**Kick-off memo: remote controlled tracked flail mower**

Orchard owners and verge contractors mow banks where a rider can be crushed. They want a tracked flail mower driven by radio from safe ground. We plan 200 a year.

**Cutting**
- Width of cut 860 mm, in grass and in brush with stems up to 20 mm.
- Cutting height set from the remote, from 30 mm or lower to 110 mm or higher.
- It bends standing brush forward as it drives. Allow 400 N pushing back on whatever does this.
- Worn knives are changed on site with hand tools, with the cutter left in the machine.

**Driving**
- Climb 20 degrees at 2 km/h, and stand on that slope with the power off.
- If the engine or other cutter power fails, it must still drive 100 m back to its operator.
- Two hours of ordinary mowing without refuelling or recharging.
- Control from 25 m away.

**Size and ground**
- Ready to work: 480 kg at most, with a mean ground pressure of 30 kPa at most.
- For the trailer, with the cutter raised: 1.95 m long and 1.15 m wide at most. Branches limit the height to 1.0 m.

**Safety and surroundings**
- Rain, dust and wet clippings, all season.
- No circuit above 60 V DC, so that any dealer may service it.
- An emergency stop on the machine, to ISO 13850.
- Stones and broken knives must be held back in front, behind and at the sides.

**Cost**
- 6,000 euros for parts and assembly at this volume. We won't pay for tooling that 200 a year can't carry.

Processes and suppliers are open.

---

## What the slope asks for

I size at the 480 kg limit. With rolling drag taken as 8 percent, a 20 degree climb needs 480 × 9.81 × (0.342 + 0.08 × 0.94) = 1,965 N. At 2 km/h that is 1.1 kW at the tracks.

Two cases load the undercarriage: the whole weight on one track (4,700 N), and half of it on one front wheel (2,350 N).

For the cutter I allow 15 to 20 kW per metre of cut, so 13 to 17 kW.

## Power that still drives when the engine stops

| Option | Result at the brief's limits |
|---|---|
| All battery | Two hours at about 13 kW is 26 kWh. In lead (35 Wh/kg) that is 740 kg; in lithium at 200 euros/kWh it is 5,200 euros. Out |
| Engine with hydraulic tracks | The tracks stop with the engine. Out |
| Engine to the rotor by belt, electric tracks on a buffer battery | Chosen |

A 17 kW petrol V-twin drives the rotor and a 2 kW generator. Four 12 V, 20 Ah lead batteries give 48 V for the tracks, and the generator's 56 V stays below 60 V. A fifth battery starts the engine and feeds the lift and controls.

## Tracks: pressure sets the width

The ground length is 621 mm between end axles. Tracks 100 mm wide would give 4,709 N / (2 × 100 × 621 mm²) = 38 kPa. At 130 mm it is 29 kPa.

Motors in line with the sprockets hardly fit: the tub is 710 mm wide inside, and a 238 mm motor leaves 117 mm a side for gearbox and cables. Worm reducers turn the motors lengthwise, and are cheap catalogue units.

| Axis | Needs | Has |
|---|---|---|
| Each sprocket, 76 mm pitch radius | 75 N m | 4.8 N m × 20 × 0.79 = 76 N m; 190 peak for turning |
| Parking, each side | 805 N | 8 N m brake × 20 / 0.076 m = 2,100 N |
| Lift actuator | 1,010 N head × at most 0.33 m / 0.18 m = 1,850 N | 6,000 N |
| Rotor | 45 × 125/100 = 56 N m | clutch 110 N m on the 45 N m crank |

At peak a track pulls 2,500 N. A 6007 bearing in a boss on the tub wall supports the output shaft close to the sprocket. At the 28 mm shaft's shoulder, 50 mm from the sprocket, bending is 2,500 × 50 / 2,155 = 58 MPa, before track tension.

The front wheel sits in a sliding fork: 8 mm forward to tighten, 22 mm back to take the track off.

## A head that lifts without disturbing its belts

The head swings about the cross shaft that passes power from engine to rotor. With the hinge 60 mm away, 28 degrees of lift would move that shaft 2 × 60 × sin 14° = 29 mm, more than I want a tensioner to follow. On one axis both belts keep their length.

Spherical bearings in the two chassis arms forgive welding errors. One self-locking screw actuator costs less than a pump, valve and cylinder. Its lever stays between 180 and 187 mm over the travel, and at full force its 12 mm pins see 27 MPa in double shear. A 40 mm slot in its rear fork lets the skids lift the head over a bump. Two stops on the tub take blows from ahead when the head is down.

A 40 × 40 × 4 tube across the head keeps the open shell from twisting on one skid.

## Knives that reach both ends and still come out

Twenty-four pairs of Y-knives stand 35 mm apart. Each pair cuts about 55 mm wide, so neighbours overlap by 20 mm and the outer tips span 860 mm, 4 mm clear of the end plates. The circle is about 280 mm, and at 2,880 rpm the tips run at 42 m/s.

Neighbouring pairs stand on opposite sides of the tube. That leaves 48 mm between lugs on one side, enough to draw a knife bolt 41 mm long with its head. The front hatch opens 40 degrees for this.

Left loose, the 6.7 kg hatch could drop on hands among the knives, so a star knob at each end locks it open. The knob waits in a thread low in the end plate. With the hatch up, its M6 stud goes through the hatch's end into a second thread, 99 mm from the hinge. One knob alone carries at most 6.7 × 9.81 × 184 / 99 = 122 N, or 6 MPa on the stud's 20 mm². A nylon patch keeps it from shaking out.

The rotor is too long to pass between the end plates, so its left shaft end comes up a slot that a bolted tongue then shuts.

## Pieces and how they are made

| Pieces | Material | Process and what it asks |
|---|---|---|
| Tub, deck, track beams, head shell | S235 and S355, 3 to 6 mm | Laser, brake, weld; straight bends |
| End plates, ribs, mounts, forks | S355, 6 to 10 mm | Laser; end plates and ribs are tapped |
| Track wheels, pulleys | Cast iron | Sand cast, turned; 4° draft, 5 mm fillets |
| Sprockets | Wear steel 450 HB, 12 mm | Laser; separate turned hub |
| Rotor tube, stubs, lugs | S355 | Welded; bearing seats turned afterwards, then balanced |
| Knives | 42CrMo4, 4 mm | Laser, bent, hardened to 45 HRC, ground |
| Shafts, pivot hubs, rotor housings | C45 | Turned |
| Hood and lid | DC01, 1.5 and 2 mm | Turret punch or laser, brake |
| Push guard | S355 tube 22 × 2 | Bent, feet pressed flat |
| Curtain, boot, separators | EPDM | Cut from sheet |

The cost aim decides the hood. A 40,000 euro die set would add 200 euros a mower in its first year, so the hood has flat facets and no pressed curves.

Brushing alone leaves the large panels' edges sharp enough to cut. Those within reach are rounded to 0.5 mm on both faces, by machine before the sheet is bent and by hand where later work leaves a new edge. Each is then checked by hand. The model draws them square.

Engine, clutch, reducers, motors, drivers, actuator, tracks, belts and bearings are bought.

## Cables, hoses and the radio

Most cables run inside the closed tub and pass its bulkhead through two trimmed windows. A filter fan blows through the tub. The receiver stands behind the steel hood, not under it. The fuel hose runs in the gap between tank and heat shield.

The stop button opens one loop that drops the track contactor, clutch, ignition and lift.

## Building and servicing

1. Weld the tub; bolt on the track beams, gearmotors and sprockets; slip on the tracks.
2. Fit electrics, batteries and actuator.
3. Hang the finished head on its hubs; fit cross shaft, pulleys, rotor belt and guard.
4. Lower the deck with engine, generator and tank; lay on the other belts.
5. Close the battery box and hood.

The lid opens 120 degrees for fuel and daily checks.

## Check against the brief

The planned mass is 400 kg. My sum of the groups is nearer 425 kg dry, so I check at 435 kg with fuel.

| Target | Verdict |
|---|---|
| Cut 860 mm | Met, across the outer tips |
| Height 30 to 110 mm | Met: about 20 mm down, 133 mm up |
| 20 mm stems | To be tested |
| 400 N on the front | Met: all on one leg of the push guard gives 166 MPa in S355; its M8 bolts see about 87 MPa |
| Knife change on site | Met: M10 bolts through the hatch, which two star knobs lock open |
| 20° at 2 km/h | Force not yet shown: 1,780 of 2,000 N at 435 kg, but 1,965 N at 480 kg, on assumed drag and gear losses. Measure the pull, and gear the reducers lower if it falls short; grip, and engine oil supply on the slope, to be tested |
| Standing on the slope | Brakes met; grip to be tested |
| 100 m without engine | Met with charged batteries: about 80 of 960 Wh |
| Two hours | 14.3 L at about 5 L/h gives 2.9 h; to be tested |
| 25 m control | To be tested |
| 480 kg | Open: 435 kg is only 9 percent under, on an estimate. Every piece must be summed; to be weighed |
| 30 kPa | Met: 26 kPa |
| 1.95 × 1.15 × 1.0 m | Met: about 1.75 × 1.02 × 0.88 m |
| 60 V | 56 V from the generator; the peak as the motors brake downhill on full batteries must still be worked out, and clamped if it passes 60 V |
| Rain, dust and clippings | Sealed bearings and drivers, filtered tub; to be tested |
| ISO 13850 | Stop loop provided; to be assessed |
| Thrown objects | Flaps, hatch, end plates and rear curtain; to be tested |
| 6,000 euros | Not costed; needs supplier quotes and assembly hours before release. No press tools, catalogue drives and the single actuator serve it |

Weak spots to put to the buyer:
- The tracks run 77 mm outside the cut on each side and flatten grass there.
- The work lamps shine through the lid's screen, which is only about 40 percent open.

design.py (build123d, millimetres) builds the pieces and their assembly, and ends with product, the parts list, where each made piece names the folder of its shop programs. Its other words: bodies: what moves as one, the first standing still; joins: how the copies of a body hold; joints: a tree, each at 0 in the pose drawn; flexible: thin and springy; stops: copies that meet at the end of a range; loops: pins that close a linkage; couples: gears, screws, belts and cables; cables: drawn only; order: each copy with the way it comes from, and how far; show: about six seconds of the product at work; bends: pressed aside as the other moves; yearly: how many are made in a year; spec: the ratings, loads, sizes and flows of such a product; drives: what moves each axis; tools: tool points with their payload; tolerances: datums, sizes and fits that matter, by piece. Part 1 of 5:

FILE: design.py
"""Radio-controlled tracked flail mower, 860 mm cut. It drives toward -y; +x is its left side."""

from collections import defaultdict
from math import acos, asin, atan2, cos, degrees, dist, hypot, pi, radians, sin, sqrt, tan

from build123d import *


# ---------------------------------------------------------------- sizes; pairs are (y, z)
CLEAR = {3: 3.4, 4: 4.5, 5: 5.5, 6: 6.6, 8: 9, 10: 11, 12: 13.5, 16: 17.5}  # ISO 273 clearance holes
KEY_W, KEY_H, KEY_L, KEY_SUNK, KEY_RISE = 8, 7, 32, 4, 3.3  # DIN 6885 A 8 x 7
END_WASHER_D, END_WASHER_T, END_THREAD, END_THREAD_L = 44, 4, 10, 24
CAST_DRAFT, CAST_FILLET = 4, 5
SEAT_PRESS, SHAFT_PRESS, SLIP = 0.02, 0.01, 0.02  # the ring that turns under its load is tight (N7, k6), the other slides (H7, g6); all are drawn at the middle of their bands
BEARING_FLOAT = 3  # a circlip locates the right bearing of each long shaft; the other may slide this far either way, for the weldment's tolerance
CIRCLIP_SUNK, CIRCLIP_PLAY = 1.5, 0.15  # DIN 472 grooves

# Tracks
TRACK_X, TRACK_W, TRACK_LINKS = 442, 130, 31
CARCASS_T, CORD_DEPTH, LUG_H, LUG_ROOT, LUG_TIP, LUG_L = 14, 8, 16, 36, 16, 66
HORN_H, HORN_ROOT, HORN_TIP, HORN_IN, HORN_OUT, HORN_TAPER = 18, 24, 10, 10, 18, 3
TOOTH_HOLE_L, TOOTH_HOLE_W = 34, 20
WHEEL_R, WHEEL_W, WHEEL_RIM, WHEEL_HUB_R, WHEEL_BORE = 68, 60, 9, 32, 40
WHEEL_Z = WHEEL_R + CARCASS_T + LUG_H
IDLER_Y, ROLLER_Y, ROLLER_PITCH = 77, 262, 218
ROLLERS = [ROLLER_Y + k * ROLLER_PITCH for k in range(3)]
SPROCKET, SPROCKET_TEETH, SPROCKET_T, SPROCKET_TIP_R = (575, 285), 8, 12, 83
TOOTH_ROOT, TOOTH_TIP = 24, 10
HUB_D, HUB_L, HUB_FLANGE_D, HUB_FLANGE_T, HUB_PCD, OUTPUT_D = 48, 56, 88, 10, 68, 28
WHEEL_BEARING = (20, 47, 14)  # 6204
AXLE_SHORT_BY, AXLE_COLLAR_D, AXLE_THREAD, AXLE_THREAD_L, SPACER_D = 0.4, 26, 12, 24, 27
SPACER_BORE = 20.5
RAIL_GAP, RAIL_T, RAIL_Y, RAIL_Z, WHEEL_WINDOW, MUD_HOLE = 92, 4, (213, 735), (55, 140), (124, 64, 10), (345, 389, 66, 120, 8)  # each opening's last size rounds its corners
FORK_T, FORK_H, FORK_Y, BRIDGE_Y, BRIDGE_T = 6, 60, (47, 335), 160, 10
TENSION_Z, TENSION_D, TENSION_ROD_L, TENSION_ROD_Y, TENSION_EAR = 153, 12, 300, 124, 13
FORK_TRAVEL = (8, 22)  # forward to tighten the track, short of the skid's heel, and back to take it off
FORK_GUIDE, FORK_PLAY, FORK_SHIM = (220, 10, 6), 0.5, (80, 36, 1)
CROSS_Y, CROSS_T, CROSS_TOP = (395, 584), 10, 176
MOUNT_T, MOUNT_Y, MOUNT_Z = 8, (345, 642), (120, 207)
MOUNT_BOLTS = [(y, 185) for y in (365, 435, 555, 622)]

# Gearmotors: size 063 worm reducer and 110 frame motor
WORM_CENTRES, WORM_X, WORM_RATIO, REDUCER_SQUARE, REDUCER_SPIGOT = 63, 82, 20, 100, 62
MOTOR_FACE, MOTOR_SQUARE, MOTOR_L, MOTOR_SHAFT = 97, 92, 238, 19
SPROCKET_BEARING, SPROCKET_BOSS_D, SPROCKET_BOSS_L = (35, 62, 14), 80, 31  # 6007

# Chassis
TUB_HALF, SIDE_T, FRONT_T, FLOOR_T = 360, 5, 6, 3
TUB_IN = TUB_HALF - SIDE_T
TUB_FRONT, TUB_REAR, TUB_BOTTOM, DECK_Z, DECK_T = -24, 1073, 155, 370, 3
TUB_TOP, FLOOR_Z = DECK_Z - DECK_T, TUB_BOTTOM + FLOOR_T
BOX_FRONT, BOX_FRONT_Z, BOX_REAR_Z, BOX_LID_T, BOX_LID_SKIRT = 878, 507, 461, 2, 36
SEAL_W, SEAL_T, SEAL_SET, GASKET_L, DECK_GAP = 10, 3, 2, 184, 2  # foam strip, free and squeezed
BOX_SCREWS_X, BOX_SCREW_DROP = ((90, 335), (-335, 335)), 26  # front and rear, beside the batteries' way in
SWITCH, SWITCH_HOLE, BREATHER = (973, 420), 22.5, (847, 323)
STRUT_Y, STRUT_Z, STRUT_W, STRUT_T, STRUT_BOLTS, STRUT_TAB, STRUT_WEB = 348, 330, 50, 4, 26, 50, 35
DECK_TAB, HOOD_BOLT_X, DECK_BOLT_X = (56, 44, 10), 340, 312
DECK_TABS_Y = (232, 518, 780, 850)  # the hood stands on the first three
ANCHOR, CROSS_TUBE, CROSS_TUBE_WALL, CROSS_TUBE_Z = (215, 240), 40, 4, 325
BELLY_OPENING, BELLY_LAP, BELLY_BOLTS_X, FRONT_BELLY_Y = (420, 130), 25, (-200, 0, 200), 200
WINDOW_X, WINDOW_L, WINDOW_H, WINDOWS_Z = 232, 216, 44, (196, 318)  # cable ways in the bulkhead
DECK_GROMMETS = [(265, 730, 60), (-276, 846, 20)]  # x, y, hole
GROMMET_LIP, GROMMET_WAYS = 4, [(-22, 0, 7), (-14, -14, 7), (8, 14, 9), (-8, 14, 9), (0, -18, 7), (22, 0, 6)]  # x, y and diameter of each cable in the large one
FAN_AT, FAN_FLANGE, FAN_CUTOUT, FAN_SCREWS, FAN_DEEP = (232, 340), 152, 124, 138, 52  # x, z on the rear wall
GRILLE_AT, GRILLE_SLOT, GRILLE_PITCH, GRILLE_SLOTS = (-265, 233), (130, 8), 14, 8  # x, z on the front plate
ACTUATOR_WAY, WAY_OFFSET, BOOT, BOOT_FRAME_T, BOOT_BOLTS = (132, 76), 28, (156, 104, 3), 2, (132, 80)  # the actuator's way in
BOOT_RISE, BOOT_LIPS, BOOT_SLIT = -2, 8, (13, 1.5)
LIFT_STOP, LIFT_STOP_Z = (40, 33.5, 10), 300

# Head: its pieces are drawn about the lift axis, with the skids level
PIVOT, HEAD_TILT, LIFT_TRAVEL = (-116, 420), 20, 28
LIFT_FLOAT, ACTUATOR_D = 40, 46  # the slot in the actuator's rear fork lets the ground lift the head by 12 degrees
HEAD_IN, END_T, SHELL_T, SHELL_BEND = 434, 8, 3, 4
HEAD_OUT = HEAD_IN + END_T
ROTOR = (-211, -233)
SHELL = [(0, -290), (-20, -170), (-135, -55), (-357, -39), (-382, -73), (-425, -87)]
END_EDGE = [(-240, -31, 60), (-327, -40, 30), (-358, -36.5, 6), (-384, -68, 12), (-430, -83, 4), (-424, -112), (-458, -140, 60),
            (-476, -200, 60), (-473, -256, 10), (-446, -310, 40), (-405, -352, 60), (-359, -362, 60), (-195, -372, 60), (-2, -340, 12),
            (14, -295, 12)]
END_HOLES = [(-400, -272), (-392, -145)]  # threads for the hatch's star knob: where it waits, and where it locks the hatch open
ARM_FLANGE_W, ARM_FLANGE_T, EYE_BOSS, EYE = 45, 4, (-220, -70), (26, 14, 10)
RIB_T, RIB_R, RIBS_X, LIFT_PIN, PIN_D = 8, 56, (-140, 222), (25, -185), 12
TORSION_AT, TORSION_LAND, TORSION_VENT = 35, 6, 15  # the torsion tube: up the shell's sloping wall; plate round its end; its vent, below its middle
PIVOT_HUB_L, PIVOT_FLANGE_D, PIVOT_FLANGE_T, PIVOT_PCD = 130, 104, 10, 86
PIVOT_NECK_D, PIVOT_NECK_L, PIVOT_STEP_D, JOURNAL_FROM, PIVOT_BORE, PIVOT_RELIEF = 66, 60, 60, 92, 38, (44, 3)
PIVOT_BEARING, PIVOT_BUSH_L, PIVOT_BALL_D, PIVOT_SHIM, END_PLAY = (50, 75, 35), 28, 66, (62, 50.1, 2), 0.2  # GE 50 ES
BOSS_D, BOSS_L, BOSS_BORE, BOSS_SHOULDER = 92, 42, 68, 5.5
ARM_T, ARM_R, ARM_FOOT_Z = 10, 58, 230
SHAFT_BEARING, SHAFT_BEARING_SUNK, SHAFT_CIRCLIP_T, SHAFT_D, SHAFT_SPACER_D, SHAFT_SPACER_T = (25, 52, 18), 5, 2, 30, 32, 8  # 2205
TUBE_D, TUBE_WALL, TUBE_L, TUBE_PLAY = 63.5, 6.35, 108, 0.4  # cut to suit: it lies on the middle hub's journal, between its shoulder and the right pivot's ball
CLEVIS_W, PIN_HEAD, PIN_GROOVE_D, CLIP_T = 28, (18, 4), 9, 1.1

# Belts: ISO 9982 PK grooves toward the rotor, an ISO 4183 SPZ groove toward the generator
PULLEY_D, CLUTCH_PULLEY_D, PULLEY_W, PULLEY_HUB_D, PULLEY_HUB_L, PULLEY_NOSE, PULLEY_RECESS_D, PULLEY_WEB = 125, 100, 44, 50, 40, 8, 98, 12
PK = dict(width=3.2, above=0, below=3.4, pitch=3.56, angle=40, ribs=10, rib=2.4, back=3)
SPZ = dict(width=8.5, above=2, below=9, pitch=12, angle=38, belt=8)
JOCKEY_R, JOCKEY_HUB_L, JOCKEY_ARM, JOCKEY_SPRING, JOCKEY_PEG = 40, 55, 60, (56, 20), (8, 18)  # the spring's case: diameter, height; the peg: diameter, radius
ROTOR_JOCKEY, ENGINE_JOCKEY, ENGINE_JOCKEY_ARM, JOCKEY_PLATE_T = (150, 30), (120, 446), 190, 6  # on the slack runs; the first along and below the line of centres
CRANK_PULLEY_D, CRANK_PULLEY_W, GENERATOR_PULLEY_D, CRANK_D, CRANK_KEY = 100, 20, 80, 25.4, 6.35

# Rotor
ROTOR_D, ROTOR_WALL, ROTOR_L, PLUG_D, PLUG_L, PLUG_SUNK = 89, 6, 842, 79, 35, 5
STATIONS, STATION_PITCH, HELIX_STEP, KNIFE_PIVOT_R = 24, 35, 30, 65
KNIFE_LUG_T, KNIFE_LUG_GAP, KNIFE_LUG_R, KNIFE_LUG_FOOT, KNIFE_BUSH_D, KNIFE_HOLE = 6, 10, 17, 44, 16, 10.5
KNIFE_T, KNIFE_W, BLADE_W, KNIFE_SHANK, BLADE_L, KNIFE_FLARE, KNIFE_BEND, KNIFE_GAP = 4, 34, 44, 40, 37, 35, 10, 0.6
BEVEL, BEVEL_LAND, BLADE_NECK = 35, 0.5, 5
ROTOR_BEARING, ROTOR_BEARING_X, ROTOR_CIRCLIP_T, STUB_COLLAR_D = (35, 72, 23), 428, 2.5, 44  # 2207
HOUSING_D, HOUSING_T, HOUSING_SPIGOT, HOUSING_L, HOUSING_PCD, HOUSING_BORE, HOUSING_BOSS, SKIRT_BORE, SKIRT_L = 152, 12, 100, 35, 130, 64, (86, 6), 94, 6
ROTOR_SLOT, ROTOR_SWING, TONGUE_REACH = 38, 14, 137

# Hatch, flaps, skids, guards
HATCH, HATCH_R, HATCH_T, HATCH_END_T, HATCH_TOP, HATCH_DROP, HATCH_GAP, HATCH_OPEN = (-322, -215), 184, 2, 3, 55, 19, 1, 40
HATCH_BUSH_D, HATCH_BUSH_BORE, FLAP_ROD, FLAP_ROD_D, FLAP_ROD_L, FLAP_ROD_THREAD = 16, 8.5, (-487, -222), 12, 928, 20
FLAPS, FLAP_PITCH, FLAP_W, FLAP_DEEP, FLAP_L, FLAP_T, FLAP_EYE, FLAP_HANG = 8, 106, 102, 22, 118, 2, (10.4, 12), 7
FLAP_SLEEVE = (16, 13, 20)
BUFFER, BUFFER_X, BUFFER_H, BUFFER_TAB_T = -455, HEAD_OUT + 12, 12, 4
RUNNER = [(33, -303), (5, -348), (-195, -384), (-408, -366, 80), (-447, -302)]
RUNNER_T, RUNNER_W, RUNNER_BEND, SKID_T, SKID_TOP, SKID_SCALLOP, SKID_SLOT = 5, 38, 8, 5, -303, 100, 30
SKID_BOLTS = [(-378, -342), (-15, -322)]
PUSH_FOOT, PUSH_LEAN, PUSH_L, PUSH_D, PUSH_WALL, PUSH_BEND, PUSH_FLAT = (-233, -115), 36.5, 335, 22, 2, 45, 75
PUSH_BOLTS, PUSH_SCREEN_FROM, PUSH_SCREEN_CORNER = (15, 55), (84, 112), 30
PUSH_DRAIN, PUSH_DRAIN_D = 110, 4
GUARD_R, GUARD_X, GUARD_T, GUARD_GAP = (96, 80), HEAD_OUT + 70, 2, 0.5
GUARD_TABS, GUARD_TAB, GUARD_BOLT_X = (71, 261), (24, 22, 10), 12
VENT_R, VENT_W, VENT_ARC, VENT_INNER_R = 41, 6, 60, 21
CURTAIN_T, CURTAIN_W, CURTAIN_H, CURTAIN_LAP, STRIP_W, STRIP_T = 5, 860, 85, 30, 25, 3
CURTAIN_BOLTS_X = [-400, -200, 0, 200, 400]

# Hood
HOOD_HALF, PANEL_T, LID_T, BAND, HOOD_BEND = 357, 1.5, 2, 42, 1.5
HOOD_FRONT, HOOD_REAR, BROW, KNEE, NOSE = -26, 816, (386, 855), (118, 762), (-30, 623)
FRONT_RETURN, SEAM = 35, 2
HOLE_D, HOLE_PITCH, HOLE_ROW = 10, 15, 13
WINDOW_HALF, WINDOW_FROM, WINDOW_TO, SCREEN_LAP = 310, 68, 108, 14
TOP_FIELD = (300, 425, 775)  # half width, from y, to y
MOUTH_X, MOUTH_Z, BELT_NOTCH_Z, BELT_NOTCH_W = (-297, 245), 432, 522, 56
MOUTH_LAP, MOUTH_SCREW_Z, HOSES_X, HOSE_NOTCH = 24, 404, (-260, 70), (16, 24)
BASE_RAIL, BASE_RAIL_T, BASE_RAIL_Y, BAR, BAR_T, LAMP_BAR, LAMP_X = (45, 32), 2, (-18, 808), 25, 3, (170, 730), 250
EXHAUST, EXHAUST_D, EXHAUST_WALL, EXHAUST_OUT, EXHAUST_L, SURROUND_D, SURROUND_T = (403, 707), 38, 1.5, 381, 95, 144, 2
BAR_HALF, BAR_HOLE = 351, 15
SIDE_BOLTS, SURROUND_SCREW = [(432, 633), (305, 617)], (347, 712)
KNOB, TOP_SCREW, TOP_REAR_SCREW = (654, 832), (456, 832), 799.5
POST_BOLT_Z, POST_HOLE_Z, CHEEK_HOLE, SPARE_HOLE_D = 387, 626, (345, 817), 6
HINGE_X, HINGE_W, HINGE_R, HINGE_LEAF, HINGE_SCREWS, LID_OPEN = 231, 50, 7, 32, (15, 20), 120
HANDLE_AT, HANDLE_CENTRES, CATCH_AT, CATCH_D, CAM_DEPTH, CAM_L, CAM_T, CAM_SQUARE = 138, 100, 176, 19, 22, 32, 3, 7
TOP_BRACKET, TOP_BRACKET_W, TOP_BRACKET_H = (326, 760), 38, 22
RECEIVER_Y, RECEIVER_Z, RECEIVER_BRACKETS_Z, RECEIVER_BOLT_Y = 846, 424, (446, 790), 797
COVER_R, COVER_W, COVER_BACK_T, COVER_GAP, COVER_BOLT_Z = 88, 68, 3, 1, 356

# Engine bay
CRANK, ENGINE_X, ENGINE_FEET_X, ENGINE_FEET_Y = (375, 503), -5, (50, 155), 98
BEARER_W, BEARER_H, BEARER_WALL, BEARER_HALF, BEARER_HOLE = 40, 60, 3, TUB_IN - 2, 22
PORT_R, PORT_X, PORT_BOLTS, CLUTCH_EARS, SILENCER_X = 185, 20, 28, 85, -200
STARTER, STARTER_D, STARTER_X, STARTER_BOLTS = (140, -30), 72, (60, 200), 96  # from the engine's origin
GENERATOR, GENERATOR_FEET_X, GENERATOR_FEET_Y, GENERATOR_SLIDE = (690, 450), (-75, 35), 88, 20
TANK_X, TANK_Y, TANK_TOP, TANK_SLOPE, TANK_T, TANK_BASE_T = (-54, 322), (0, 140), 675, (77, 72), 1.5, 3
TANK_BASE_Y, TANK_BOLTS_X, TANK_BOLTS_Y = (-22, 185), (-10, 290), (-11, 172)
SHIELD_X, SHIELD_Y, SHIELD_Z = (-50, 200), 160, (440, 700)
FILLER, FILLER_D, FILLER_H, FILLER_PITCH, FILLER_RELIEF = (180, 106), 48, 24, 3, (4, 10)
TAP_AT, VENT_AT, TAP_BOSS, BARB, DIP_GAP = (120, 95), (HOSES_X[1], 95), (22, 10, 12), (20, 12), 4  # a barb: reach, height

# Electrics
BATTERY, BATTERIES, BATTERY_X, BATTERY_POST, SEPARATOR_T, SEPARATOR_EAR = (77, 181, 170), 5, -270, 72, 2, 50
STRAP_W, STRAP_H, STRAP_T, STRAP_END, STUD_L, STUD_SLEEVE, PAD_T, PAD_SET = 40, 18, 3, 14, 200, (16, 10), 6, 4
DRIVER_X, DRIVER_Y, DRIVER_BOLTS, DRIVER_SPACER = 130, 760, (120, 70), (12, 7, 18)
LIFT_DRIVER_X, LIFT_DRIVER = -30, (100, 44, 30)
CONTROL_AT, CONTROL_BOX, CONTROL_WALL, CONTROL_BOLTS, CONTROL_LID_SCREWS = (232, 1003), (220, 120, 60), 3, (150, 60), (204, 104)
BOARD, BOARD_T, BOARD_HOLES, BOARD_Z, GLANDS, GLAND_PITCH, GLAND_Z = (180, 84), 1.6, [(x, y) for x in (-85, 0, 85) for y in (-37, 37)], 10, 8, 22, 38
SOCKETS_Y, GLAND_WASHER, GLAND_WASHER_SET = -22, (20, 16, 1.2), 1
SUPPLY_PEGS, SUPPLY_PEG_D = (12.34, 3), 3  # of the Molex Mega-Fit 76829 socket: their spacing, and how far ahead of its middle
FUSE_AT, CONTACTOR_AT, SMALL_FUSE_AT, PANEL_BOLTS = (140, 420), (260, 420), (140, 465), 60  # x, z on the bulkhead

# Sizes that follow from the above
HEAD_FRAME = Pos(0, *PIVOT) * Rot(-HEAD_TILT, 0, 0)
BELT_L, BELT_ANGLE = hypot(*ROTOR), degrees(atan2(ROTOR[1], ROTOR[0]))
HUB_FACES = [-HEAD_OUT - PIVOT_FLANGE_T, RIBS_X[0] + RIB_T + PIVOT_FLANGE_T, RIBS_X[1] + RIB_T + PIVOT_FLANGE_T]
SHAFT_FACES = [HUB_FACES[0] + SHAFT_BEARING_SUNK, HUB_FACES[1] - SHAFT_BEARING_SUNK + BEARING_FLOAT]  # the outer faces of the cross shaft's bearings
BELT_OFFSET = SHAFT_SPACER_T + PULLEY_NOSE + PULLEY_W / 2
ROTOR_BELT_X, ENGINE_BELT_X = SHAFT_FACES[0] - BELT_OFFSET, SHAFT_FACES[1] + BELT_OFFSET
JOCKEY_OFFSET = -HEAD_OUT - ROTOR_BELT_X
GENERATOR_BELT_X = ENGINE_BELT_X - PULLEY_W / 2 - 4 - CRANK_PULLEY_W / 2
SHAFT_END_L = SHAFT_BEARING[2] + SHAFT_SPACER_T + PULLEY_HUB_L - 1
SHAFT_L = SHAFT_FACES[1] - SHAFT_FACES[0] + 2 * (SHAFT_END_L - SHAFT_BEARING[2])
ROTOR_SPACER_T = SHAFT_SPACER_T - SHAFT_FACES[0] - ROTOR_BEARING_X - ROTOR_BEARING[2]
PIVOT_FROM_FACE, GREASE_AT = JOURNAL_FROM + PIVOT_SHIM[2] + END_PLAY + PIVOT_BEARING[2] / 2, BOSS_SHOULDER + PIVOT_BUSH_L / 2
ARM_FROM_FACE = -TUB_HALF - HUB_FACES[0]
BROW_SLOPE = degrees(atan2(BROW[1] - KNEE[1], BROW[0] - KNEE[0]))
NOSE_SLOPE = degrees(atan2(KNEE[1] - NOSE[1], KNEE[0] - NOSE[0]))
HINGE = (BROW[0] - HINGE_R * tan(radians(BROW_SLOPE / 2)), BROW[1] + HINGE_R)
BROW_FACE = Pos(0, *BROW) * Rot(BROW_SLOPE, 0, 0)  # on the lid's upper facet; -y runs down it
NOSE_FACE = Pos(0, *KNEE) * Rot(NOSE_SLOPE, 0, 0)  # on its lower facet
PUSH_FRAME = Pos(0, *PUSH_FOOT) * Rot(90 + PUSH_LEAN, 0, 0)  # +y runs up the push guard, +z forward
PUSH_X = HEAD_OUT + PUSH_D / 2
LIFT_X = RIBS_X[0] + RIB_T / 2
LIFT_EYE = (HEAD_FRAME * Pos(LIFT_X, *LIFT_PIN)).position
TRACK_WHEELS = [(IDLER_Y, WHEEL_Z), (ROLLERS[-1], WHEEL_Z), SPROCKET]
BATTERY_PITCH, BATTERY_Y, BATTERY_Z = BATTERY[0] + SEPARATOR_T, (BOX_FRONT + TUB_REAR) / 2, FLOOR_Z + PAD_SET
STUD_GAP, STRAP_Z = SEPARATOR_T + STUD_SLEEVE[0] / 2, BATTERY_Z + BATTERY[2] + PAD_SET
STUDS_X = (BATTERY_X - BATTERY[0] / 2 - STUD_GAP, BATTERY_X + (BATTERIES - 1) * BATTERY_PITCH + BATTERY[0] / 2 + STUD_GAP)
STUDS_HALF = (STUDS_X[1] - STUDS_X[0]) / 2
HOOD_BOLTS_Y, FORK_W = DECK_TABS_Y[:3], RAIL_GAP - 2 * FORK_SHIM[2]
ROLLER_AXLE_L, FORK_AXLE_L = RAIL_GAP - AXLE_SHORT_BY, FORK_W - 2 * FORK_T - AXLE_SHORT_BY
SPACER_L, SHORT_SPACER_L, HATCH_BUSH_L = (RAIL_GAP - WHEEL_W) / 2, (FORK_W - WHEEL_W) / 2 - FORK_T, HATCH_GAP + HATCH_END_T + 0.5
PIN_R, PIN_GROOVE = PIN_D / 2 - 0.05, (CLEVIS_W + 0.3, CLEVIS_W + CLIP_T + 0.4)
BASE = (Align.CENTER, Align.CENTER, Align.MIN)
TOP = (Align.CENTER, Align.CENTER, Align.MAX)
SIDES = (-1, 1)


# ---------------------------------------------------------------- sketch helpers
def polar(length, angle, start=(0, 0)):
    return start[0] + length * cos(radians(angle)), start[1] + length * sin(radians(angle))


def heading(a, b):
    return degrees(atan2(b[1] - a[1], b[0] - a[0]))


def square(side, centre=(0, 0), other=None):
    """The four corners of a bolt pattern."""
    return [(centre[0] + u * side / 2, centre[1] + v * (other or side) / 2) for u in SIDES for v in SIDES]


def beside(path, gap):
    """The open path that runs gap to the left of the given one."""
    ways = [heading(a, b) for a, b in zip(path, path[1:])]
    turns = [0, *((b - a + 180) % 360 - 180 for a, b in zip(ways, ways[1:])), 0]
    return [polar(gap / cos(radians(turn / 2)), way + turn / 2 + 90, p) for p, way, turn in zip(path, [ways[0], *ways], turns)]


def bent_face(path, t, radius, far=False):
    """The corners, with their radii, of one face of a sheet that lies to the left of path; a third number is a bend's own inner radius."""
    points = []
    for k, p in enumerate(beside(path, t if far else 0)):
        if 0 < k < len(path) - 1:
            left = (heading(path[k], path[k + 1]) - heading(path[k - 1], path[k])) % 360 < 180
            p = (*p, (path[k][2] if len(path[k]) > 2 else radius) + t * (left != far))
        points.append(p)
    return points


def outline_face(points):
    """A face through corners (u, v) or (u, v, radius)."""
    ends, edges = [], []
    for before, here, after in zip([points[-1], *points], points, [*points[1:], points[0]]):
        p = Vector(*here[:2])
        if len(here) == 2:
            ends.append((p, p))
            continue
        a, b = (Vector(*before[:2]) - p).normalized(), (Vector(*after[:2]) - p).normalized()
        half, r = acos(a.dot(b)) / 2, here[2]
        ends.append((p + a * (r / tan(half)), p + b * (r / tan(half))))
        edges.append(Edge.make_three_point_arc(ends[-1][0], p + (a + b).normalized() * (r / sin(half) - r), ends[-1][1]))
    edges += [Edge.make_line(a[1], b[0]) for a, b in zip(ends, [*ends[1:], ends[0]]) if (a[1] - b[0]).length > 1e-6]
    return Face(Wire(edges))


class Outline(BaseSketchObject):
    """A polygon; a corner with a third number is rounded by that radius."""

    def __init__(self, *points, mode=Mode.ADD):
        super().__init__(outline_face(points), mode=mode)


class Bent(Outline):
    """The section of a bent sheet of thickness t, to the left of path."""

    def __init__(self, path, t, radius):
        super().__init__(*bent_face(path, t, radius), *bent_face(path, t, radius, far=True)[::-1])


def wrap(wheels, grow=0):
    """The edges of a loop laid anticlockwise round wheels (u, v, radius); a negative radius presses on its back."""
    wheels, runs, edges = [(u, v, r + grow) for u, v, r in wheels], [], []
    for a, b in zip(wheels, [*wheels[1:], wheels[0]]):
        runs.append(heading(a, b) - 90 - degrees(asin((b[2] - a[2]) / dist(a[:2], b[:2]))))
    for a, b, on, off in zip(wheels, [*wheels[1:], wheels[0]], [runs[-1], *runs], runs):
        turn = (off - on) % 360 - 360 * (a[2] < 0)
        edges.append(Edge.make_three_point_arc(*(polar(a[2], on + turn * k / 2, a) for k in range(3))))
        edges.append(Edge.make_line(polar(a[2], off, a), polar(b[2], off, b)))
    return edges


class Wrap(BaseSketchObject):
    """The area inside such a loop."""

    def __init__(self, wheels, grow=0, mode=Mode.ADD):
        super().__init__(Face(Wire(wrap(wheels, grow))), mode=mode)


def holes(points, d):
    """Round holes in the open sketch."""
    with Locations(*points):
        Circle(d / 2, mode=Mode.SUBTRACT)


def hole_field(corners, keep_clear=()):
    """Staggered perforations inside a convex anticlockwise polygon, off the circles (u, v, radius)."""
    us, vs = zip(*corners)
    rows, middle = int((max(vs) - min(vs) - HOLE_D) // HOLE_ROW), (min(us) + max(us)) / 2
    reach, first = int((max(us) - middle) // HOLE_PITCH) + 1, (min(vs) + max(vs) - rows * HOLE_ROW) / 2
    grid = [(middle + (k + row % 2 / 2) * HOLE_PITCH, first + row * HOLE_ROW) for row in range(rows + 1) for k in range(-reach, reach + 1)]
    sides = list(zip(corners, [*corners[1:], corners[0]]))
    inside = lambda p: all(((b[0] - a[0]) * (p[1] - a[1]) - (b[1] - a[1]) * (p[0] - a[0])) / dist(a, b) >= HOLE_D / 2 - 1e-6 for a, b in sides)
    return [(*p, HOLE_D) for p in grid if inside(p) and all(dist(p, c[:2]) > c[2] + HOLE_D / 2 for c in keep_clear)]


def perforated(corners, bores):
    """A flat face with round holes (u, v, diameter) as inner wires."""
    return Face(outline_face(corners).outer_wire(), [Wire.make_circle(d / 2, Plane((u, v, 0))) for u, v, d in bores])


def box_corners(u0, u1, v0, v1, radius=None):
    return [(u, v, radius) if radius else (u, v) for u, v in ((u0, v0), (u1, v0), (u1, v1), (u0, v1))]


def at_axis(point, way, x_dir=None):
    """A place whose z axis points along way."""
    way = Vector(way).normalized()
    x_dir = x_dir or ((0, 1, 0) if abs(way.X) > 0.9 else (1, 0, 0))
    return Location(Plane(Vector(point), x_dir=x_dir, z_dir=way))


def rod(d, start, end, mode=Mode.ADD):
    """A cylinder from point to point in the open part."""
    with Locations(at_axis(start, Vector(end) - Vector(start))):
        Cylinder(d / 2, dist(start, end), align=BASE, mode=mode)


def block(x, y, z, mode=Mode.ADD):
    """A box between two limits on each axis, in the open part."""
    with Locations((min(x), min(y), min(z))):
        Box(*(abs(b - a) for a, b in (x, y, z)), align=Align.MIN, mode=mode)


def tapped_end(z, way, d, depth):
    """The half section of a blind tapped hole from the end at z, with its run-out and drill point; from the mouth inward."""
    pitch = {8: 1.25, 10: 1.5, 12: 1.75}[d]
    core = round(d - pitch - 0.01, 1) / 2
    bottom = depth + 3 * pitch
    return [(d / 2, z), (d / 2, z + way * depth), (core, z + way * depth), (core, z + way * bottom), (0, z + way * (bottom + core * tan(radians(20))))]


def both_ends(half):
    """A half section that is the same on both sides of z = 0."""
    return [*half, *[(r, -z, *fillet) for r, z, *fillet in half[::-1]]]


def vee_groove(datum_d, z, belt):
    """The half section of one V-groove about z, from its upper lip to its lower."""
    slope, r = tan(radians(belt["angle"] / 2)), datum_d / 2
    lip, floor = belt["width"] / 2 + belt["above"] * slope, belt["width"] / 2 - belt["below"] * slope
    return [(r + belt["above"], z + lip), (r - belt["below"], z + floor), (r - belt["below"], z - floor), (r + belt["above"], z - lip)]


def rib_places(middle):
    """Where the ribs of a PK belt lie about its middle, from the highest down."""
    return [middle + ((PK["ribs"] - 1) / 2 - k) * PK["pitch"] for k in range(PK["ribs"])]


def circlip_groove(bearing, t, z):
    """The DIN 472 groove in the open part, in front of a bearing whose face is at z."""
    rod(bearing[1] + 2 * CIRCLIP_SUNK, (0, 0, z - t - CIRCLIP_PLAY), (0, 0, z), Mode.SUBTRACT)


def on_belt_line(along, below):
    """A point of the head, measured from the lift axis toward the rotor."""
    return polar(below, BELT_ANGLE + 90, polar(along, BELT_ANGLE))


# ---------------------------------------------------------------- chassis
def box_top(y):
    """The height of the battery box's sloping top."""
    return BOX_FRONT_Z + (BOX_REAR_Z - BOX_FRONT_Z) * (y - BOX_FRONT) / (TUB_REAR - BOX_FRONT)


BOX_SCREWS = [[(x, y, box_top(y) - BOX_SCREW_DROP) for x in xs] for y, xs in zip((BOX_FRONT, TUB_REAR), BOX_SCREWS_X)]
STRUT_HOLES = [(STRUT_Y, STRUT_Z + s * STRUT_BOLTS / 2) for s in SIDES]
DRIVER_HOLES = [p for s in SIDES for p in square(DRIVER_BOLTS[0], (s * DRIVER_X, 0), DRIVER_BOLTS[1])]
BELLY_HOLES = [(x, s * (BELLY_OPENING[1] + BELLY_LAP) / 2) for x in BELLY_BOLTS_X for s in SIDES]
BELLY_NUTS = [(x, at + y) for at in (FRONT_BELLY_Y, DRIVER_Y) for x, y in BELLY_HOLES]
CONTROL_HOLES = square(CONTROL_BOLTS[0], CONTROL_AT, CONTROL_BOLTS[1])
PANEL_HOLES = [(x + s * PANEL_BOLTS / 2, z) for x, z in (FUSE_AT, CONTACTOR_AT, SMALL_FUSE_AT) for s in SIDES]
ENGINE_HOLES = [(ENGINE_X + x, CRANK[0] + s * ENGINE_FEET_Y) for x in ENGINE_FEET_X for s in SIDES]
GENERATOR_HOLES = [(x, GENERATOR[0] + s * GENERATOR_FEET_Y) for x in GENERATOR_FEET_X for s in SIDES]
TANK_HOLES = [(x, y) for x in TANK_BOLTS_X for y in TANK_BOLTS_Y]
WAY_AT = (LIFT_X + WAY_OFFSET, ANCHOR[1])
COVER_X = (ENGINE_BELT_X - COVER_W / 2 - COVER_GAP, ENGINE_BELT_X + COVER_W / 2)  # the inner faces of the pulley cover's back and cheek
COVER_BACK_HOLES, COVER_CHEEK_HOLE = [(COVER_X[0] - x, COVER_BOLT_Z) for x in (20, 40)], (COVER_X[1] + 16, COVER_BOLT_Z)
BOX_SLOPE = heading((BOX_FRONT, BOX_FRONT_Z), (TUB_REAR, BOX_REAR_Z))
CLINCH_HOLE = 8.7  # for an M6 self-clinching nut


def make_side_plate():
    front, drop = TUB_FRONT + FRONT_T, (BOX_LID_T + SEAL_SET) / cos(radians(BOX_SLOPE))
    with BuildPart() as part:
        with BuildSketch(Plane.YZ):
            Outline((front, TUB_BOTTOM), (TUB_REAR, TUB_BOTTOM, 2 * FLOOR_T), (TUB_REAR, BOX_REAR_Z - drop, 6), (BOX_FRONT, BOX_FRONT_Z - drop, 6), (BOX_FRONT, TUB_TOP, 1), (front, TUB_TOP))
            holes([SPROCKET], REDUCER_SPIGOT + 1)
            holes(square(REDUCER_SQUARE, SPROCKET), CLEAR[10])
            holes(MOUNT_BOLTS, CLEAR[12])
            holes(STRUT_HOLES, CLEAR[8])
            holes([SWITCH], SWITCH_HOLE)
            holes([BREATHER], CLEAR[16])
        extrude(amount=SIDE_T)
    return part.part


def make_sprocket_boss():
    """One bore centres the reducer's spigot and holds the bearing that takes the track's pull."""
    r, bore, length = SPROCKET_BOSS_D / 2, (SPROCKET_BEARING[1] + SLIP) / 2, SPROCKET_BOSS_L
    with BuildPart() as part:
        with BuildSketch(Plane.XZ):
            Outline((bore + 1, 0), (r, 0), (r, length - 1), (r - 1, length), (bore + 1, length), (bore, length - 1), (bore, 1))
        revolve(axis=Axis.Z)
    return part.part


def make_floor():
    with BuildPart() as part:
        with BuildSketch(Plane.YZ):
            Bent([(TUB_FRONT + FRONT_T, TUB_BOTTOM), (TUB_REAR, TUB_BOTTOM), (TUB_REAR, box_top(TUB_REAR) - 7)], FLOOR_T, FLOOR_T)
        extrude(amount=TUB_IN, both=True)
        with BuildSketch(Plane.XY.offset(TUB_BOTTOM)):
            for points, d in ((CONTROL_HOLES, CLEAR[6]), (BELLY_NUTS, CLINCH_HOLE), ([(x, BATTERY_Y) for x in STUDS_X], CLEAR[8])):
                with Locations(*points):
                    Circle(d / 2)
            with Locations(*square(560, (0, 430), 820), (108, 900)):  # drains
                Circle(6)
            with Locations((0, FRONT_BELLY_Y), (0, DRIVER_Y)):
                RectangleRounded(*BELLY_OPENING, 10)
        extrude(amount=FLOOR_T, mode=Mode.SUBTRACT)
        for x, y, z in BOX_SCREWS[1]:
            rod(CLINCH_HOLE, (x, y, z), (x, y - FLOOR_T, z), Mode.SUBTRACT)
        with BuildSketch(Plane.XZ.offset(-TUB_REAR)):
            with Locations(FAN_AT):
                RectangleRounded(FAN_CUTOUT, FAN_CUTOUT, 4)
            with Locations(*square(FAN_SCREWS, FAN_AT)):
                Circle(CLEAR[5] / 2)
        extrude(amount=FLOOR_T, mode=Mode.SUBTRACT)
    return part.part


def make_belly_cover():
    """The rear one carries both motor drivers. The front one gives way to the actuator's pin and the track motors."""
    with BuildPart() as part:
        with BuildSketch():
            RectangleRounded(*(side + 2 * BELLY_LAP for side in BELLY_OPENING), 10)
            holes(BELLY_HOLES + DRIVER_HOLES, CLEAR[6])
            holes([(0, s * (BELLY_OPENING[1] / 2 - 12)) for s in SIDES], 10)  # drains
        extrude(amount=-FLOOR_T)
    return part.part


def make_driver_spacer():
    return make_ring(*DRIVER_SPACER)


def make_front_plate():
    with BuildPart() as part:
        with BuildSketch(Plane.XZ):
            Outline(*box_corners(-TUB_HALF, TUB_HALF, TUB_BOTTOM, TUB_TOP, 2))
            with Locations(WAY_AT):  # the actuator goes in here
                SlotOverall(*ACTUATOR_WAY, mode=Mode.SUBTRACT)
            with Locations(GRILLE_AT):  # the fan's air blows out here
                with GridLocations(0, GRILLE_PITCH, 1, GRILLE_SLOTS):
                    SlotOverall(*GRILLE_SLOT, mode=Mode.SUBTRACT)
            holes([*square(BOOT_BOLTS[0], WAY_AT, BOOT_BOLTS[1]), *COVER_BACK_HOLES, COVER_CHEEK_HOLE], 6)
        extrude(amount=FRONT_T)
    return part.part


def make_boot_plate(t, window):
    with BuildPart() as part:
        with BuildSketch(Plane.XZ):
            RectangleRounded(*BOOT[:2], 8)
            holes(square(BOOT_BOLTS[0], other=BOOT_BOLTS[1]), CLEAR[6])
            if window:
                SlotOverall(*ACTUATOR_WAY, mode=Mode.SUBTRACT)
            else:
                with Locations((-WAY_OFFSET, BOOT_RISE)):
                    Circle(ACTUATOR_D / 2, mode=Mode.SUBTRACT)
                    with PolarLocations(ACTUATOR_D / 2, BOOT_LIPS):
                        SlotOverall(2 * BOOT_SLIT[0], BOOT_SLIT[1], mode=Mode.SUBTRACT)
        extrude(amount=t)
    return part.part


def make_boot():
    """It shuts the front plate round the actuator's tube, which swings and slides between its lips."""
    return make_boot_plate(BOOT[2], False)


def make_boot_frame():
    return make_boot_plate(BOOT_FRAME_T, True)


def make_lift_stop():
    """A rib of the head comes to rest on it, so that no blow from ahead reaches the drawn-in actuator."""
    wide, reach, t = LIFT_STOP
    with BuildPart() as part:
        with BuildSketch():
            Outline((-wide / 2, 0), (-wide / 2, -reach, 4), (wide / 2, -reach, 4), (wide / 2, 0))
        extrude(amount=t)
    return part.part


def make_bulkhead():
    with BuildPart() as part:
        with BuildSketch(Plane.XZ):
            Outline(*box_corners(-TUB_IN, TUB_IN, FLOOR_Z, box_top(BOX_FRONT) - 7, 1))
            with Locations(*[(WINDOW_X, z) for z in WINDOWS_Z]):
                SlotOverall(WINDOW_L, WINDOW_H, mode=Mode.SUBTRACT)
            holes(PANEL_HOLES, CLEAR[6])
            holes([(x, z) for x, _, z in BOX_SCREWS[0]], CLINCH_HOLE)
        extrude(amount=FLOOR_T)
    return part.part


def make_box_lid():
    front, rear = BOX_FRONT - BOX_LID_T, TUB_REAR + BOX_LID_T
    with BuildPart() as part:
        with BuildSketch(Plane.YZ):
            Bent([(rear, box_top(rear) - BOX_LID_SKIRT), (rear, box_top(rear)), (front, box_top(front)), (front, box_top(front) - BOX_LID_SKIRT)], BOX_LID_T, BOX_LID_T)
        extrude(amount=TUB_HALF + 2, both=True)
        for x, y, z in BOX_SCREWS[0] + BOX_SCREWS[1]:
            rod(CLEAR[6] + 1, (x, y - 4, z), (x, y + 4, z), Mode.SUBTRACT)
    return part.part


def make_deck_tab():
    """From the side plate along -x: one thread for the hood, one for the deck."""
    length, wide, t = DECK_TAB
    with BuildPart() as part:
        with BuildSketch():
            Outline(*box_corners(-length, 0, -wide / 2, wide / 2, 2))
            holes([(x - TUB_IN, 0) for x in (HOOD_BOLT_X, DECK_BOLT_X)], 8)
        extrude(amount=t)
    return part.part


def make_cross_strut():
    with BuildPart() as part:
        with BuildSketch():
            Bent([(TUB_IN, -STRUT_TAB / 2), (TUB_IN, STRUT_WEB), (-TUB_IN, STRUT_WEB), (-TUB_IN, -STRUT_TAB / 2)], STRUT_T, STRUT_T)
        extrude(amount=STRUT_W / 2, both=True)
        for s in SIDES:
            rod(CLEAR[8], (-TUB_HALF, 0, s * STRUT_BOLTS / 2), (TUB_HALF, 0, s * STRUT_BOLTS / 2), Mode.SUBTRACT)
            rod(CLEAR[6], (LIFT_DRIVER_X + s * PANEL_BOLTS / 2, 0, 0), (LIFT_DRIVER_X + s * PANEL_BOLTS / 2, STRUT_WEB, 0), Mode.SUBTRACT)
    return part.part


def make_square_tube(half):
    with BuildPart() as part:
        with BuildSketch(Plane.YZ):
            RectangleRounded(CROSS_TUBE, CROSS_TUBE, 2 * CROSS_TUBE_WALL)
            RectangleRounded(CROSS_TUBE - 2 * CROSS_TUBE_WALL, CROSS_TUBE - 2 * CROSS_TUBE_WALL, CROSS_TUBE_WALL, mode=Mode.SUBTRACT)
        extrude(amount=half, both=True)
    return part.part


def make_cross_tube():
    """One backs the front plate behind the pivot arms; the other takes the actuator's thrust."""
    return make_square_tube(TUB_IN)


def make_anchor_lug():
    """It goes over the cross tube, and is welded all round it."""
    rise, half = CROSS_TUBE_Z - ANCHOR[1], CROSS_TUBE / 2 + 10
    with BuildPart() as part:
        with BuildSketch(Plane.YZ):
            Outline((-11, -14, 10), (11, -14, 10), (half, rise - half + 5, 10), (half, rise + half, 10), (-half, rise + half, 10), (-half, rise - half + 5, 10))
            with Locations((0, rise)):
                RectangleRounded(CROSS_TUBE + 0.4, CROSS_TUBE + 0.4, 2 * CROSS_TUBE_WALL, mode=Mode.SUBTRACT)
            holes([(0, 0)], PIN_D + 0.2)
        extrude(amount=RIB_T)
    return part.part


def make_pivot_arm():
    wall, foot = TUB_FRONT - PIVOT[0], ARM_FOOT_Z - PIVOT[1]
    top = TUB_TOP - PIVOT[1] - 4
    with BuildPart() as part:
        with BuildSketch(Plane.YZ):
            Circle(ARM_R)
            Outline(polar(ARM_R, 220), (wall - 20, foot, 10), (wall, foot), (wall, top), (wall - 24, top, 8), polar(ARM_R, 10))
            holes([(0, 0)], BOSS_D + 0.4)
        extrude(amount=ARM_T)
    return part.part


def pivot_boss_bore():
    """From the mouth to the far end."""
    seat = (PIVOT_BEARING[1] - SEAT_PRESS) / 2
    return [(seat + 1, BOSS_L), (seat, BOSS_L - 1), (seat, BOSS_SHOULDER), (BOSS_BORE / 2, BOSS_SHOULDER), (BOSS_BORE / 2, 0)]


def make_pivot_boss():
    """It holds a spherical bearing, so the two bosses needn't be in line."""
    r = BOSS_D / 2
    with BuildPart() as part:
        with BuildSketch(Plane.XZ):
            Outline(*pivot_boss_bore(), (r - 1, 0), (r, 1), (r, BOSS_L - 1), (r - 1, BOSS_L))
        revolve(axis=Axis.Z)
        rod(8, (BOSS_BORE / 2, 0, GREASE_AT), (r + 1, 0, GREASE_AT), Mode.SUBTRACT)
    return part.part


def make_deck():
    with BuildPart() as part:
        with BuildSketch():
            Outline(*box_corners(-TUB_HALF, TUB_HALF, TUB_FRONT, BOX_FRONT - DECK_GAP, 3))
            holes([(s * x, y) for s in SIDES for x, ys in ((HOOD_BOLT_X, HOOD_BOLTS_Y), (DECK_BOLT_X, DECK_TABS_Y)) for y in ys] + GENERATOR_HOLES, CLEAR[8])
            holes(ENGINE_HOLES, CLEAR[10])
            holes(TANK_HOLES, CLINCH_HOLE)
            for x, y, d in DECK_GROMMETS:
                holes([(x, y)], d)
        extrude(amount=DECK_T)
    return part.part


def make_engine_bearer():
    """A tube under the deck from wall to wall; the engine's weld nuts hang in the holes in its top."""
    with BuildPart() as part:
        with BuildSketch(Plane.YZ):
            RectangleRounded(BEARER_W, BEARER_H, 2 * BEARER_WALL)
            RectangleRounded(BEARER_W - 2 * BEARER_WALL, BEARER_H - 2 * BEARER_WALL, BEARER_WALL, mode=Mode.SUBTRACT)
        extrude(amount=BEARER_HALF, both=True)
        with Locations(*[(ENGINE_X + x, 0) for x in ENGINE_FEET_X]):
            Cylinder(BEARER_HOLE / 2, BEARER_H / 2, align=BASE, mode=Mode.SUBTRACT)
    return part.part


ENGINE_JOCKEY_PIVOT = polar(JOCKEY_ARM, ENGINE_JOCKEY_ARM, ENGINE_JOCKEY)


def make_jockey_plate():
    pivot = (0, ENGINE_JOCKEY_PIVOT[1] - DECK_Z)
    with BuildPart() as part:
        with BuildSketch(Plane.YZ):
            Outline((-45, 0), (45, 0), (28, pivot[1] + 24, 12), (-28, pivot[1] + 24, 12))
            holes([pivot], CLEAR[10])
            holes([polar(JOCKEY_PEG[1], ENGINE_JOCKEY_ARM, pivot)], JOCKEY_PEG[0] + 0.4)
        extrude(amount=JOCKEY_PLATE_T)
    return part.part


def make_battery_strap():
    """A channel that two studs draw down on the row of batteries."""
    half = STRAP_W / 2
    with BuildPart() as part:
        with BuildSketch(Plane.YZ):
            Bent([(-half, STRAP_H), (-half, 0), (half, 0), (half, STRAP_H)], STRAP_T, STRAP_T)
        extrude(amount=STUDS_HALF + STRAP_END, both=True)
        with BuildSketch():
            with Locations(*[(s * STUDS_HALF, 0) for s in SIDES]):
                SlotCenterToCenter(6, CLEAR[8])
        extrude(amount=STRAP_T, mode=Mode.SUBTRACT)
    return part.part


def make_stud_sleeve():
    """It stops the row of batteries, and the strap is drawn down on it."""
    return make_ring(*STUD_SLEEVE, STRAP_Z - FLOOR_Z - NUT_H[8])


def make_battery_pad():
    """They lie before, behind, under and on top of the batteries, squeezed by a third."""
    with BuildPart() as part:
        with BuildSketch():
            RectangleRounded(2 * (STUDS_HALF + STRAP_END), STRAP_W, 3)
            holes([(s * STUDS_HALF, 0) for s in SIDES], STUD_SLEEVE[0] + 1)
        extrude(amount=PAD_T)
    return part.part


def make_battery_separator():
    """Its ears reach the walls, above their pads."""
    half, ear, top = BATTERY[1] / 2 - 3, BATTERY[1] / 2 + PAD_SET - 0.3, BATTERY[2]
    side = [(half, 0, 5), (half, top - SEPARATOR_EAR, 2), (ear, top - SEPARATOR_EAR, 2), (ear, top, 2)]
    with BuildPart() as part:
        with BuildSketch():
            Outline(*side, *((-y, z, r) for y, z, r in side[::-1]))
        extrude(amount=SEPARATOR_T)
    return part.part


# ---------------------------------------------------------------- track units
HUB_HOLES = [polar(HUB_PCD / 2, 45 + 90 * k) for k in range(4)]


def make_track_beam():
    """A channel, open below; the rollers stand up through its back."""
    (front, rear), (low, high), half = RAIL_Y, RAIL_Z, RAIL_GAP / 2 + RAIL_T
    with BuildPart() as part:
        with BuildSketch(Plane.XZ.offset(-rear)):
            Bent([(half, low), (half, high), (-half, high), (-half, low)], RAIL_T, RAIL_T)
        extrude(amount=rear - front)
        with BuildSketch(Plane.XY.offset(high)):
            with Locations(*[(0, y) for y in ROLLERS]):
                RectangleRounded(WHEEL_WINDOW[1], WHEEL_WINDOW[0], WHEEL_WINDOW[2])
        extrude(amount=-RAIL_T, mode=Mode.SUBTRACT)
        with BuildSketch(Plane.YZ):
            Outline(*box_corners(*MUD_HOLE))
            with Locations(*[(y, WHEEL_Z) for y in ROLLERS]):
                Circle(CLEAR[12] / 2)
        extrude(amount=half, both=True, mode=Mode.SUBTRACT)
    return part.part


def make_cross_plate():
    """A saddle from the mount onto the beam, drawn from the track's middle, +x outboard. The front one takes the tension rod."""
    inner, half, (low, high) = TUB_HALF + MOUNT_T - TRACK_X, RAIL_GAP / 2 + RAIL_T, RAIL_Z
    with BuildPart() as part:
        with BuildSketch(Plane.XZ):
            Outline((inner, MOUNT_Z[1] - 8), (inner, MOUNT_Z[0]), (-half - 10, low + 10, 4), (-half, low + 10), (-half, high, 2 * RAIL_T), (half - 12, high), (half - 12, high + 8, 3),
                    (16, CROSS_TOP, 10), (-30, CROSS_TOP, 10), (inner + 8, MOUNT_Z[1] - 8, 3))
            holes([(0, TENSION_Z)], CLEAR[TENSION_D])
        extrude(amount=CROSS_T / 2, both=True)
    return part.part

def make_beam_mount():
    with BuildPart() as part:
        with BuildSketch(Plane.YZ):
            Outline(*box_corners(*MOUNT_Y, *MOUNT_Z, 10))
            holes(MOUNT_BOLTS, CLEAR[12])
        extrude(amount=MOUNT_T)
    return part.part


def make_fork_plate():
    """The idler is bolted in its front end; the first roller's bolt passes through its slot, and clamps it."""
    with BuildPart() as part:
        with BuildSketch(Plane.YZ):
            Outline(*box_corners(*FORK_Y, -FORK_H / 2, FORK_H / 2, 8))
            holes([(IDLER_Y, 0)], CLEAR[AXLE_THREAD])
            with Locations((ROLLER_Y + (FORK_TRAVEL[0] - FORK_TRAVEL[1]) / 2, 0)):
                SlotCenterToCenter(sum(FORK_TRAVEL), CLEAR[AXLE_THREAD], mode=Mode.SUBTRACT)
        extrude(amount=FORK_T)
    return part.part


def make_fork_guide():
    """The fork lies on it; with the first roller's bolt it takes the idler's load either way. It runs on past the cross plate, and backs the beam's edge under the mud hole."""
    with BuildPart() as part:
        with BuildSketch(Plane.YZ):
            Outline(*box_corners(0, FORK_GUIDE[0], -FORK_GUIDE[1], 0, 1))
        extrude(amount=FORK_GUIDE[2])
    return part.part


def make_fork_shim():
    """The fork slides in the beam with play; as many shims as fit fill it where the bolt clamps."""
    length, high, t = FORK_SHIM
    with BuildPart() as part:
        with BuildSketch(Plane.YZ):
            Outline(*box_corners(high / 2 - length, high / 2, -high / 2, high / 2, 6))
            holes([(0, 0)], CLEAR[AXLE_THREAD])
        extrude(amount=t)
    return part.part


def make_fork_bridge():
    half, top = FORK_W / 2 - FORK_T, TENSION_Z + TENSION_EAR
    with BuildPart() as part:
        with BuildSketch(Plane.XZ):
            Outline((-half, WHEEL_Z - FORK_H / 2), (half, WHEEL_Z - FORK_H / 2), (half, WHEEL_Z + FORK_H / 2), (10, top, 10), (-10, top, 10), (-half, WHEEL_Z + FORK_H / 2))
            holes([(0, TENSION_Z)], CLEAR[TENSION_D])
        extrude(amount=BRIDGE_T / 2, both=True)
    return part.part


def wheel_flank(r):
    """The point of the groove's cast flank at that radius."""
    return r, WHEEL_W / 2 - WHEEL_RIM - (WHEEL_R - r) * tan(radians(CAST_DRAFT))


def wheel_section():
    """Half of the wheel's half section, from the middle of the bore round to the middle of the groove."""
    seat, width, end = WHEEL_BEARING[1] - SEAT_PRESS, WHEEL_BEARING[2], WHEEL_W / 2
    return [(WHEEL_BORE / 2, end - width), (seat / 2, end - width), (seat / 2, end - 1), (seat / 2 + 1, end), (WHEEL_R - 2, end), (WHEEL_R, end - 2), wheel_flank(WHEEL_R),
            (*wheel_flank(WHEEL_HUB_R), CAST_FILLET)]


def make_track_wheel():
    with BuildPart() as part:
        with BuildSketch(Plane.XZ):
            Outline(*both_ends(wheel_section()))
        revolve(axis=Axis.Z)
    return part.part


def axle_section(length):
    """One end of an axle, from its face to its collar."""
    r, end, collar = (WHEEL_BEARING[0] - SLIP) / 2, length / 2, WHEEL_W / 2 - WHEEL_BEARING[2]
    return [(r - 1, end), (r, end - 1), (r, collar), (AXLE_COLLAR_D / 2, collar)]


def make_axle(length):
    half = tapped_end(length / 2, -1, AXLE_THREAD, AXLE_THREAD_L)[::-1] + axle_section(length)
    with BuildPart() as part:
        with BuildSketch(Plane.XZ):
            Outline(*both_ends(half))
        revolve(axis=Axis.Z)
    return part.part


def make_wheel_axle():
    return make_axle(ROLLER_AXLE_L)


def make_fork_axle():
    return make_axle(FORK_AXLE_L)


def make_ring(outer, bore, length):
    with BuildPart() as part:
        with BuildSketch():
            Circle(outer / 2)
            Circle(bore / 2, mode=Mode.SUBTRACT)
        extrude(amount=length)
    return part.part


def make_short_spacer():
    return make_ring(SPACER_D, SPACER_BORE, SHORT_SPACER_L)


def make_long_spacer():
    return make_ring(SPACER_D, SPACER_BORE, SPACER_L)


def make_sprocket():
    with BuildPart() as part:
        with BuildSketch():
            Circle(WHEEL_R)
            with PolarLocations(0, SPROCKET_TEETH):
                Outline((WHEEL_R - 3, -TOOTH_ROOT / 2 - 1), (SPROCKET_TIP_R, -TOOTH_TIP / 2, 4), (SPROCKET_TIP_R, TOOTH_TIP / 2, 4), (WHEEL_R - 3, TOOTH_ROOT / 2 + 1))
            holes([(0, 0)], HUB_D + 0.4)
            holes(HUB_HOLES, CLEAR[8])
        extrude(amount=SPROCKET_T)
    return part.part


def sprocket_hub_section():
    r, face = HUB_D / 2, HUB_L - SPROCKET_T
    return [(r - 1, HUB_L), (r, HUB_L - 1), (r, face), (HUB_FLANGE_D / 2, face), (HUB_FLANGE_D / 2, face - HUB_FLANGE_T), (r, face - HUB_FLANGE_T), (r, 1), (r - 1, 0)]


def keyway(bore, length, width=KEY_W, rise=KEY_RISE):
    """A keyway on the +x side of a bore of the open part."""
    block((0, bore / 2 + rise), (-width / 2, width / 2), (0, length), Mode.SUBTRACT)


def make_sprocket_hub():
    bore = OUTPUT_D / 2
    with BuildPart() as part:
        with BuildSketch(Plane.XZ):
            Outline(*sprocket_hub_section(), (bore + 1, 0), (bore, 1), (bore, HUB_L))
        revolve(axis=Axis.Z)
        keyway(OUTPUT_D, HUB_L)
        with Locations(*HUB_HOLES):
            Cylinder(4, HUB_L, align=BASE, mode=Mode.SUBTRACT)
    return part.part


def make_end_washer():
    return make_ring(END_WASHER_D, CLEAR[END_THREAD], END_WASHER_T)


# ---------------------------------------------------------------- flail head
GUARD_WHEELS = [(0, 0, GUARD_R[0]), (*ROTOR, GUARD_R[1])]
GUARD_TAPER = degrees(asin((GUARD_R[0] - GUARD_R[1]) / BELT_L))
ARM_SLOPE = heading(END_EDGE[0], (0, 0)) + degrees(asin(GUARD_R[0] / hypot(*END_EDGE[0][:2])))
PUSH_HOLES = [polar(up, 90 + PUSH_LEAN, PUSH_FOOT) for up in PUSH_BOLTS]
PIVOT_HOLES = [polar(PIVOT_PCD / 2, 45 + 90 * k) for k in range(4)]
HOUSING_HOLES = [polar(HOUSING_PCD / 2, 30 + 60 * k) for k in range(6)]
ROTOR_HOLES = [(ROTOR[0] + y, ROTOR[1] + z) for y, z in HOUSING_HOLES]
ROTOR_JOCKEY_AT, ROTOR_JOCKEY_PIVOT, ROTOR_JOCKEY_PEG = (on_belt_line(ROTOR_JOCKEY[0] - back, ROTOR_JOCKEY[1]) for back in (0, JOCKEY_ARM, JOCKEY_ARM + JOCKEY_PEG[1]))
CURTAIN_FRAME = Pos(0, *SHELL[0]) * Rot(heading(*SHELL[:2]) - 180, 0, 0)  # on the shell's rear wall: +y runs down it, +z points back
TORSION_OUT = heading(*SHELL[1:3]) - 90  # square to the shell's sloping wall
TORSION_SEAT = polar(TORSION_AT, TORSION_OUT + 90, SHELL[1])
TORSION = polar(CROSS_TUBE / 2, TORSION_OUT, TORSION_SEAT)


def make_end_plate(drive):
    """The right one reaches up to the lift axis and backs the belt guard. Both cap the torsion tube."""
    cap = [(*polar((CROSS_TUBE / 2 + TORSION_LAND) * sqrt(2), TORSION_OUT + s * 45, TORSION), 20) for s in SIDES]
    back = [(8, -135, 40), polar(GUARD_R[0], -45), polar(GUARD_R[0], ARM_SLOPE + 90)] if drive else [*cap, (-132, -47, 20)]
    with BuildPart() as part:
        with BuildSketch(Plane.YZ):
            Outline(*END_EDGE, *back)
            if drive:
                Circle(GUARD_R[0])
                holes([(0, 0)], PIVOT_NECK_D + 0.4)
                holes(PIVOT_HOLES, 8)
                holes([ROTOR_JOCKEY_PIVOT], CLEAR[10])
                holes([ROTOR_JOCKEY_PEG], JOCKEY_PEG[0] + 0.4)
            else:  # the rotor's way in, and the torsion tube's vent and drain
                Outline(*box_corners(ROTOR[0] - ROTOR_SLOT / 2, ROTOR[0] + ROTOR_SLOT / 2, ROTOR[1] - 160, ROTOR[1]), mode=Mode.SUBTRACT)
                holes([(TORSION[0], TORSION[1] - TORSION_VENT)], 6)
            holes([ROTOR], HOUSING_SPIGOT + 0.4)
            holes(SKID_BOLTS, CLEAR[10])
            holes([HATCH, *PUSH_HOLES, *ROTOR_HOLES], 8)
            holes(END_HOLES, 6)
        extrude(amount=END_T)
    return part.part


def make_right_end_plate():
    return make_end_plate(True)


def make_left_end_plate():
    return make_end_plate(False)


def make_slot_tongue():
    """It shuts the rotor's way in; the housing's lowest bolt holds it."""
    half = ROTOR_SLOT / 2 - 0.3
    with BuildPart() as part:
        with BuildSketch(Plane.YZ):
            Outline((-half, 0), (-half, -TONGUE_REACH, 2), (half, -TONGUE_REACH, 2), (half, 0))
            holes([(0, 0)], HOUSING_SPIGOT + 0.4)
            holes([(0, -HOUSING_PCD / 2)], 8)
        extrude(amount=END_T)
    return part.part
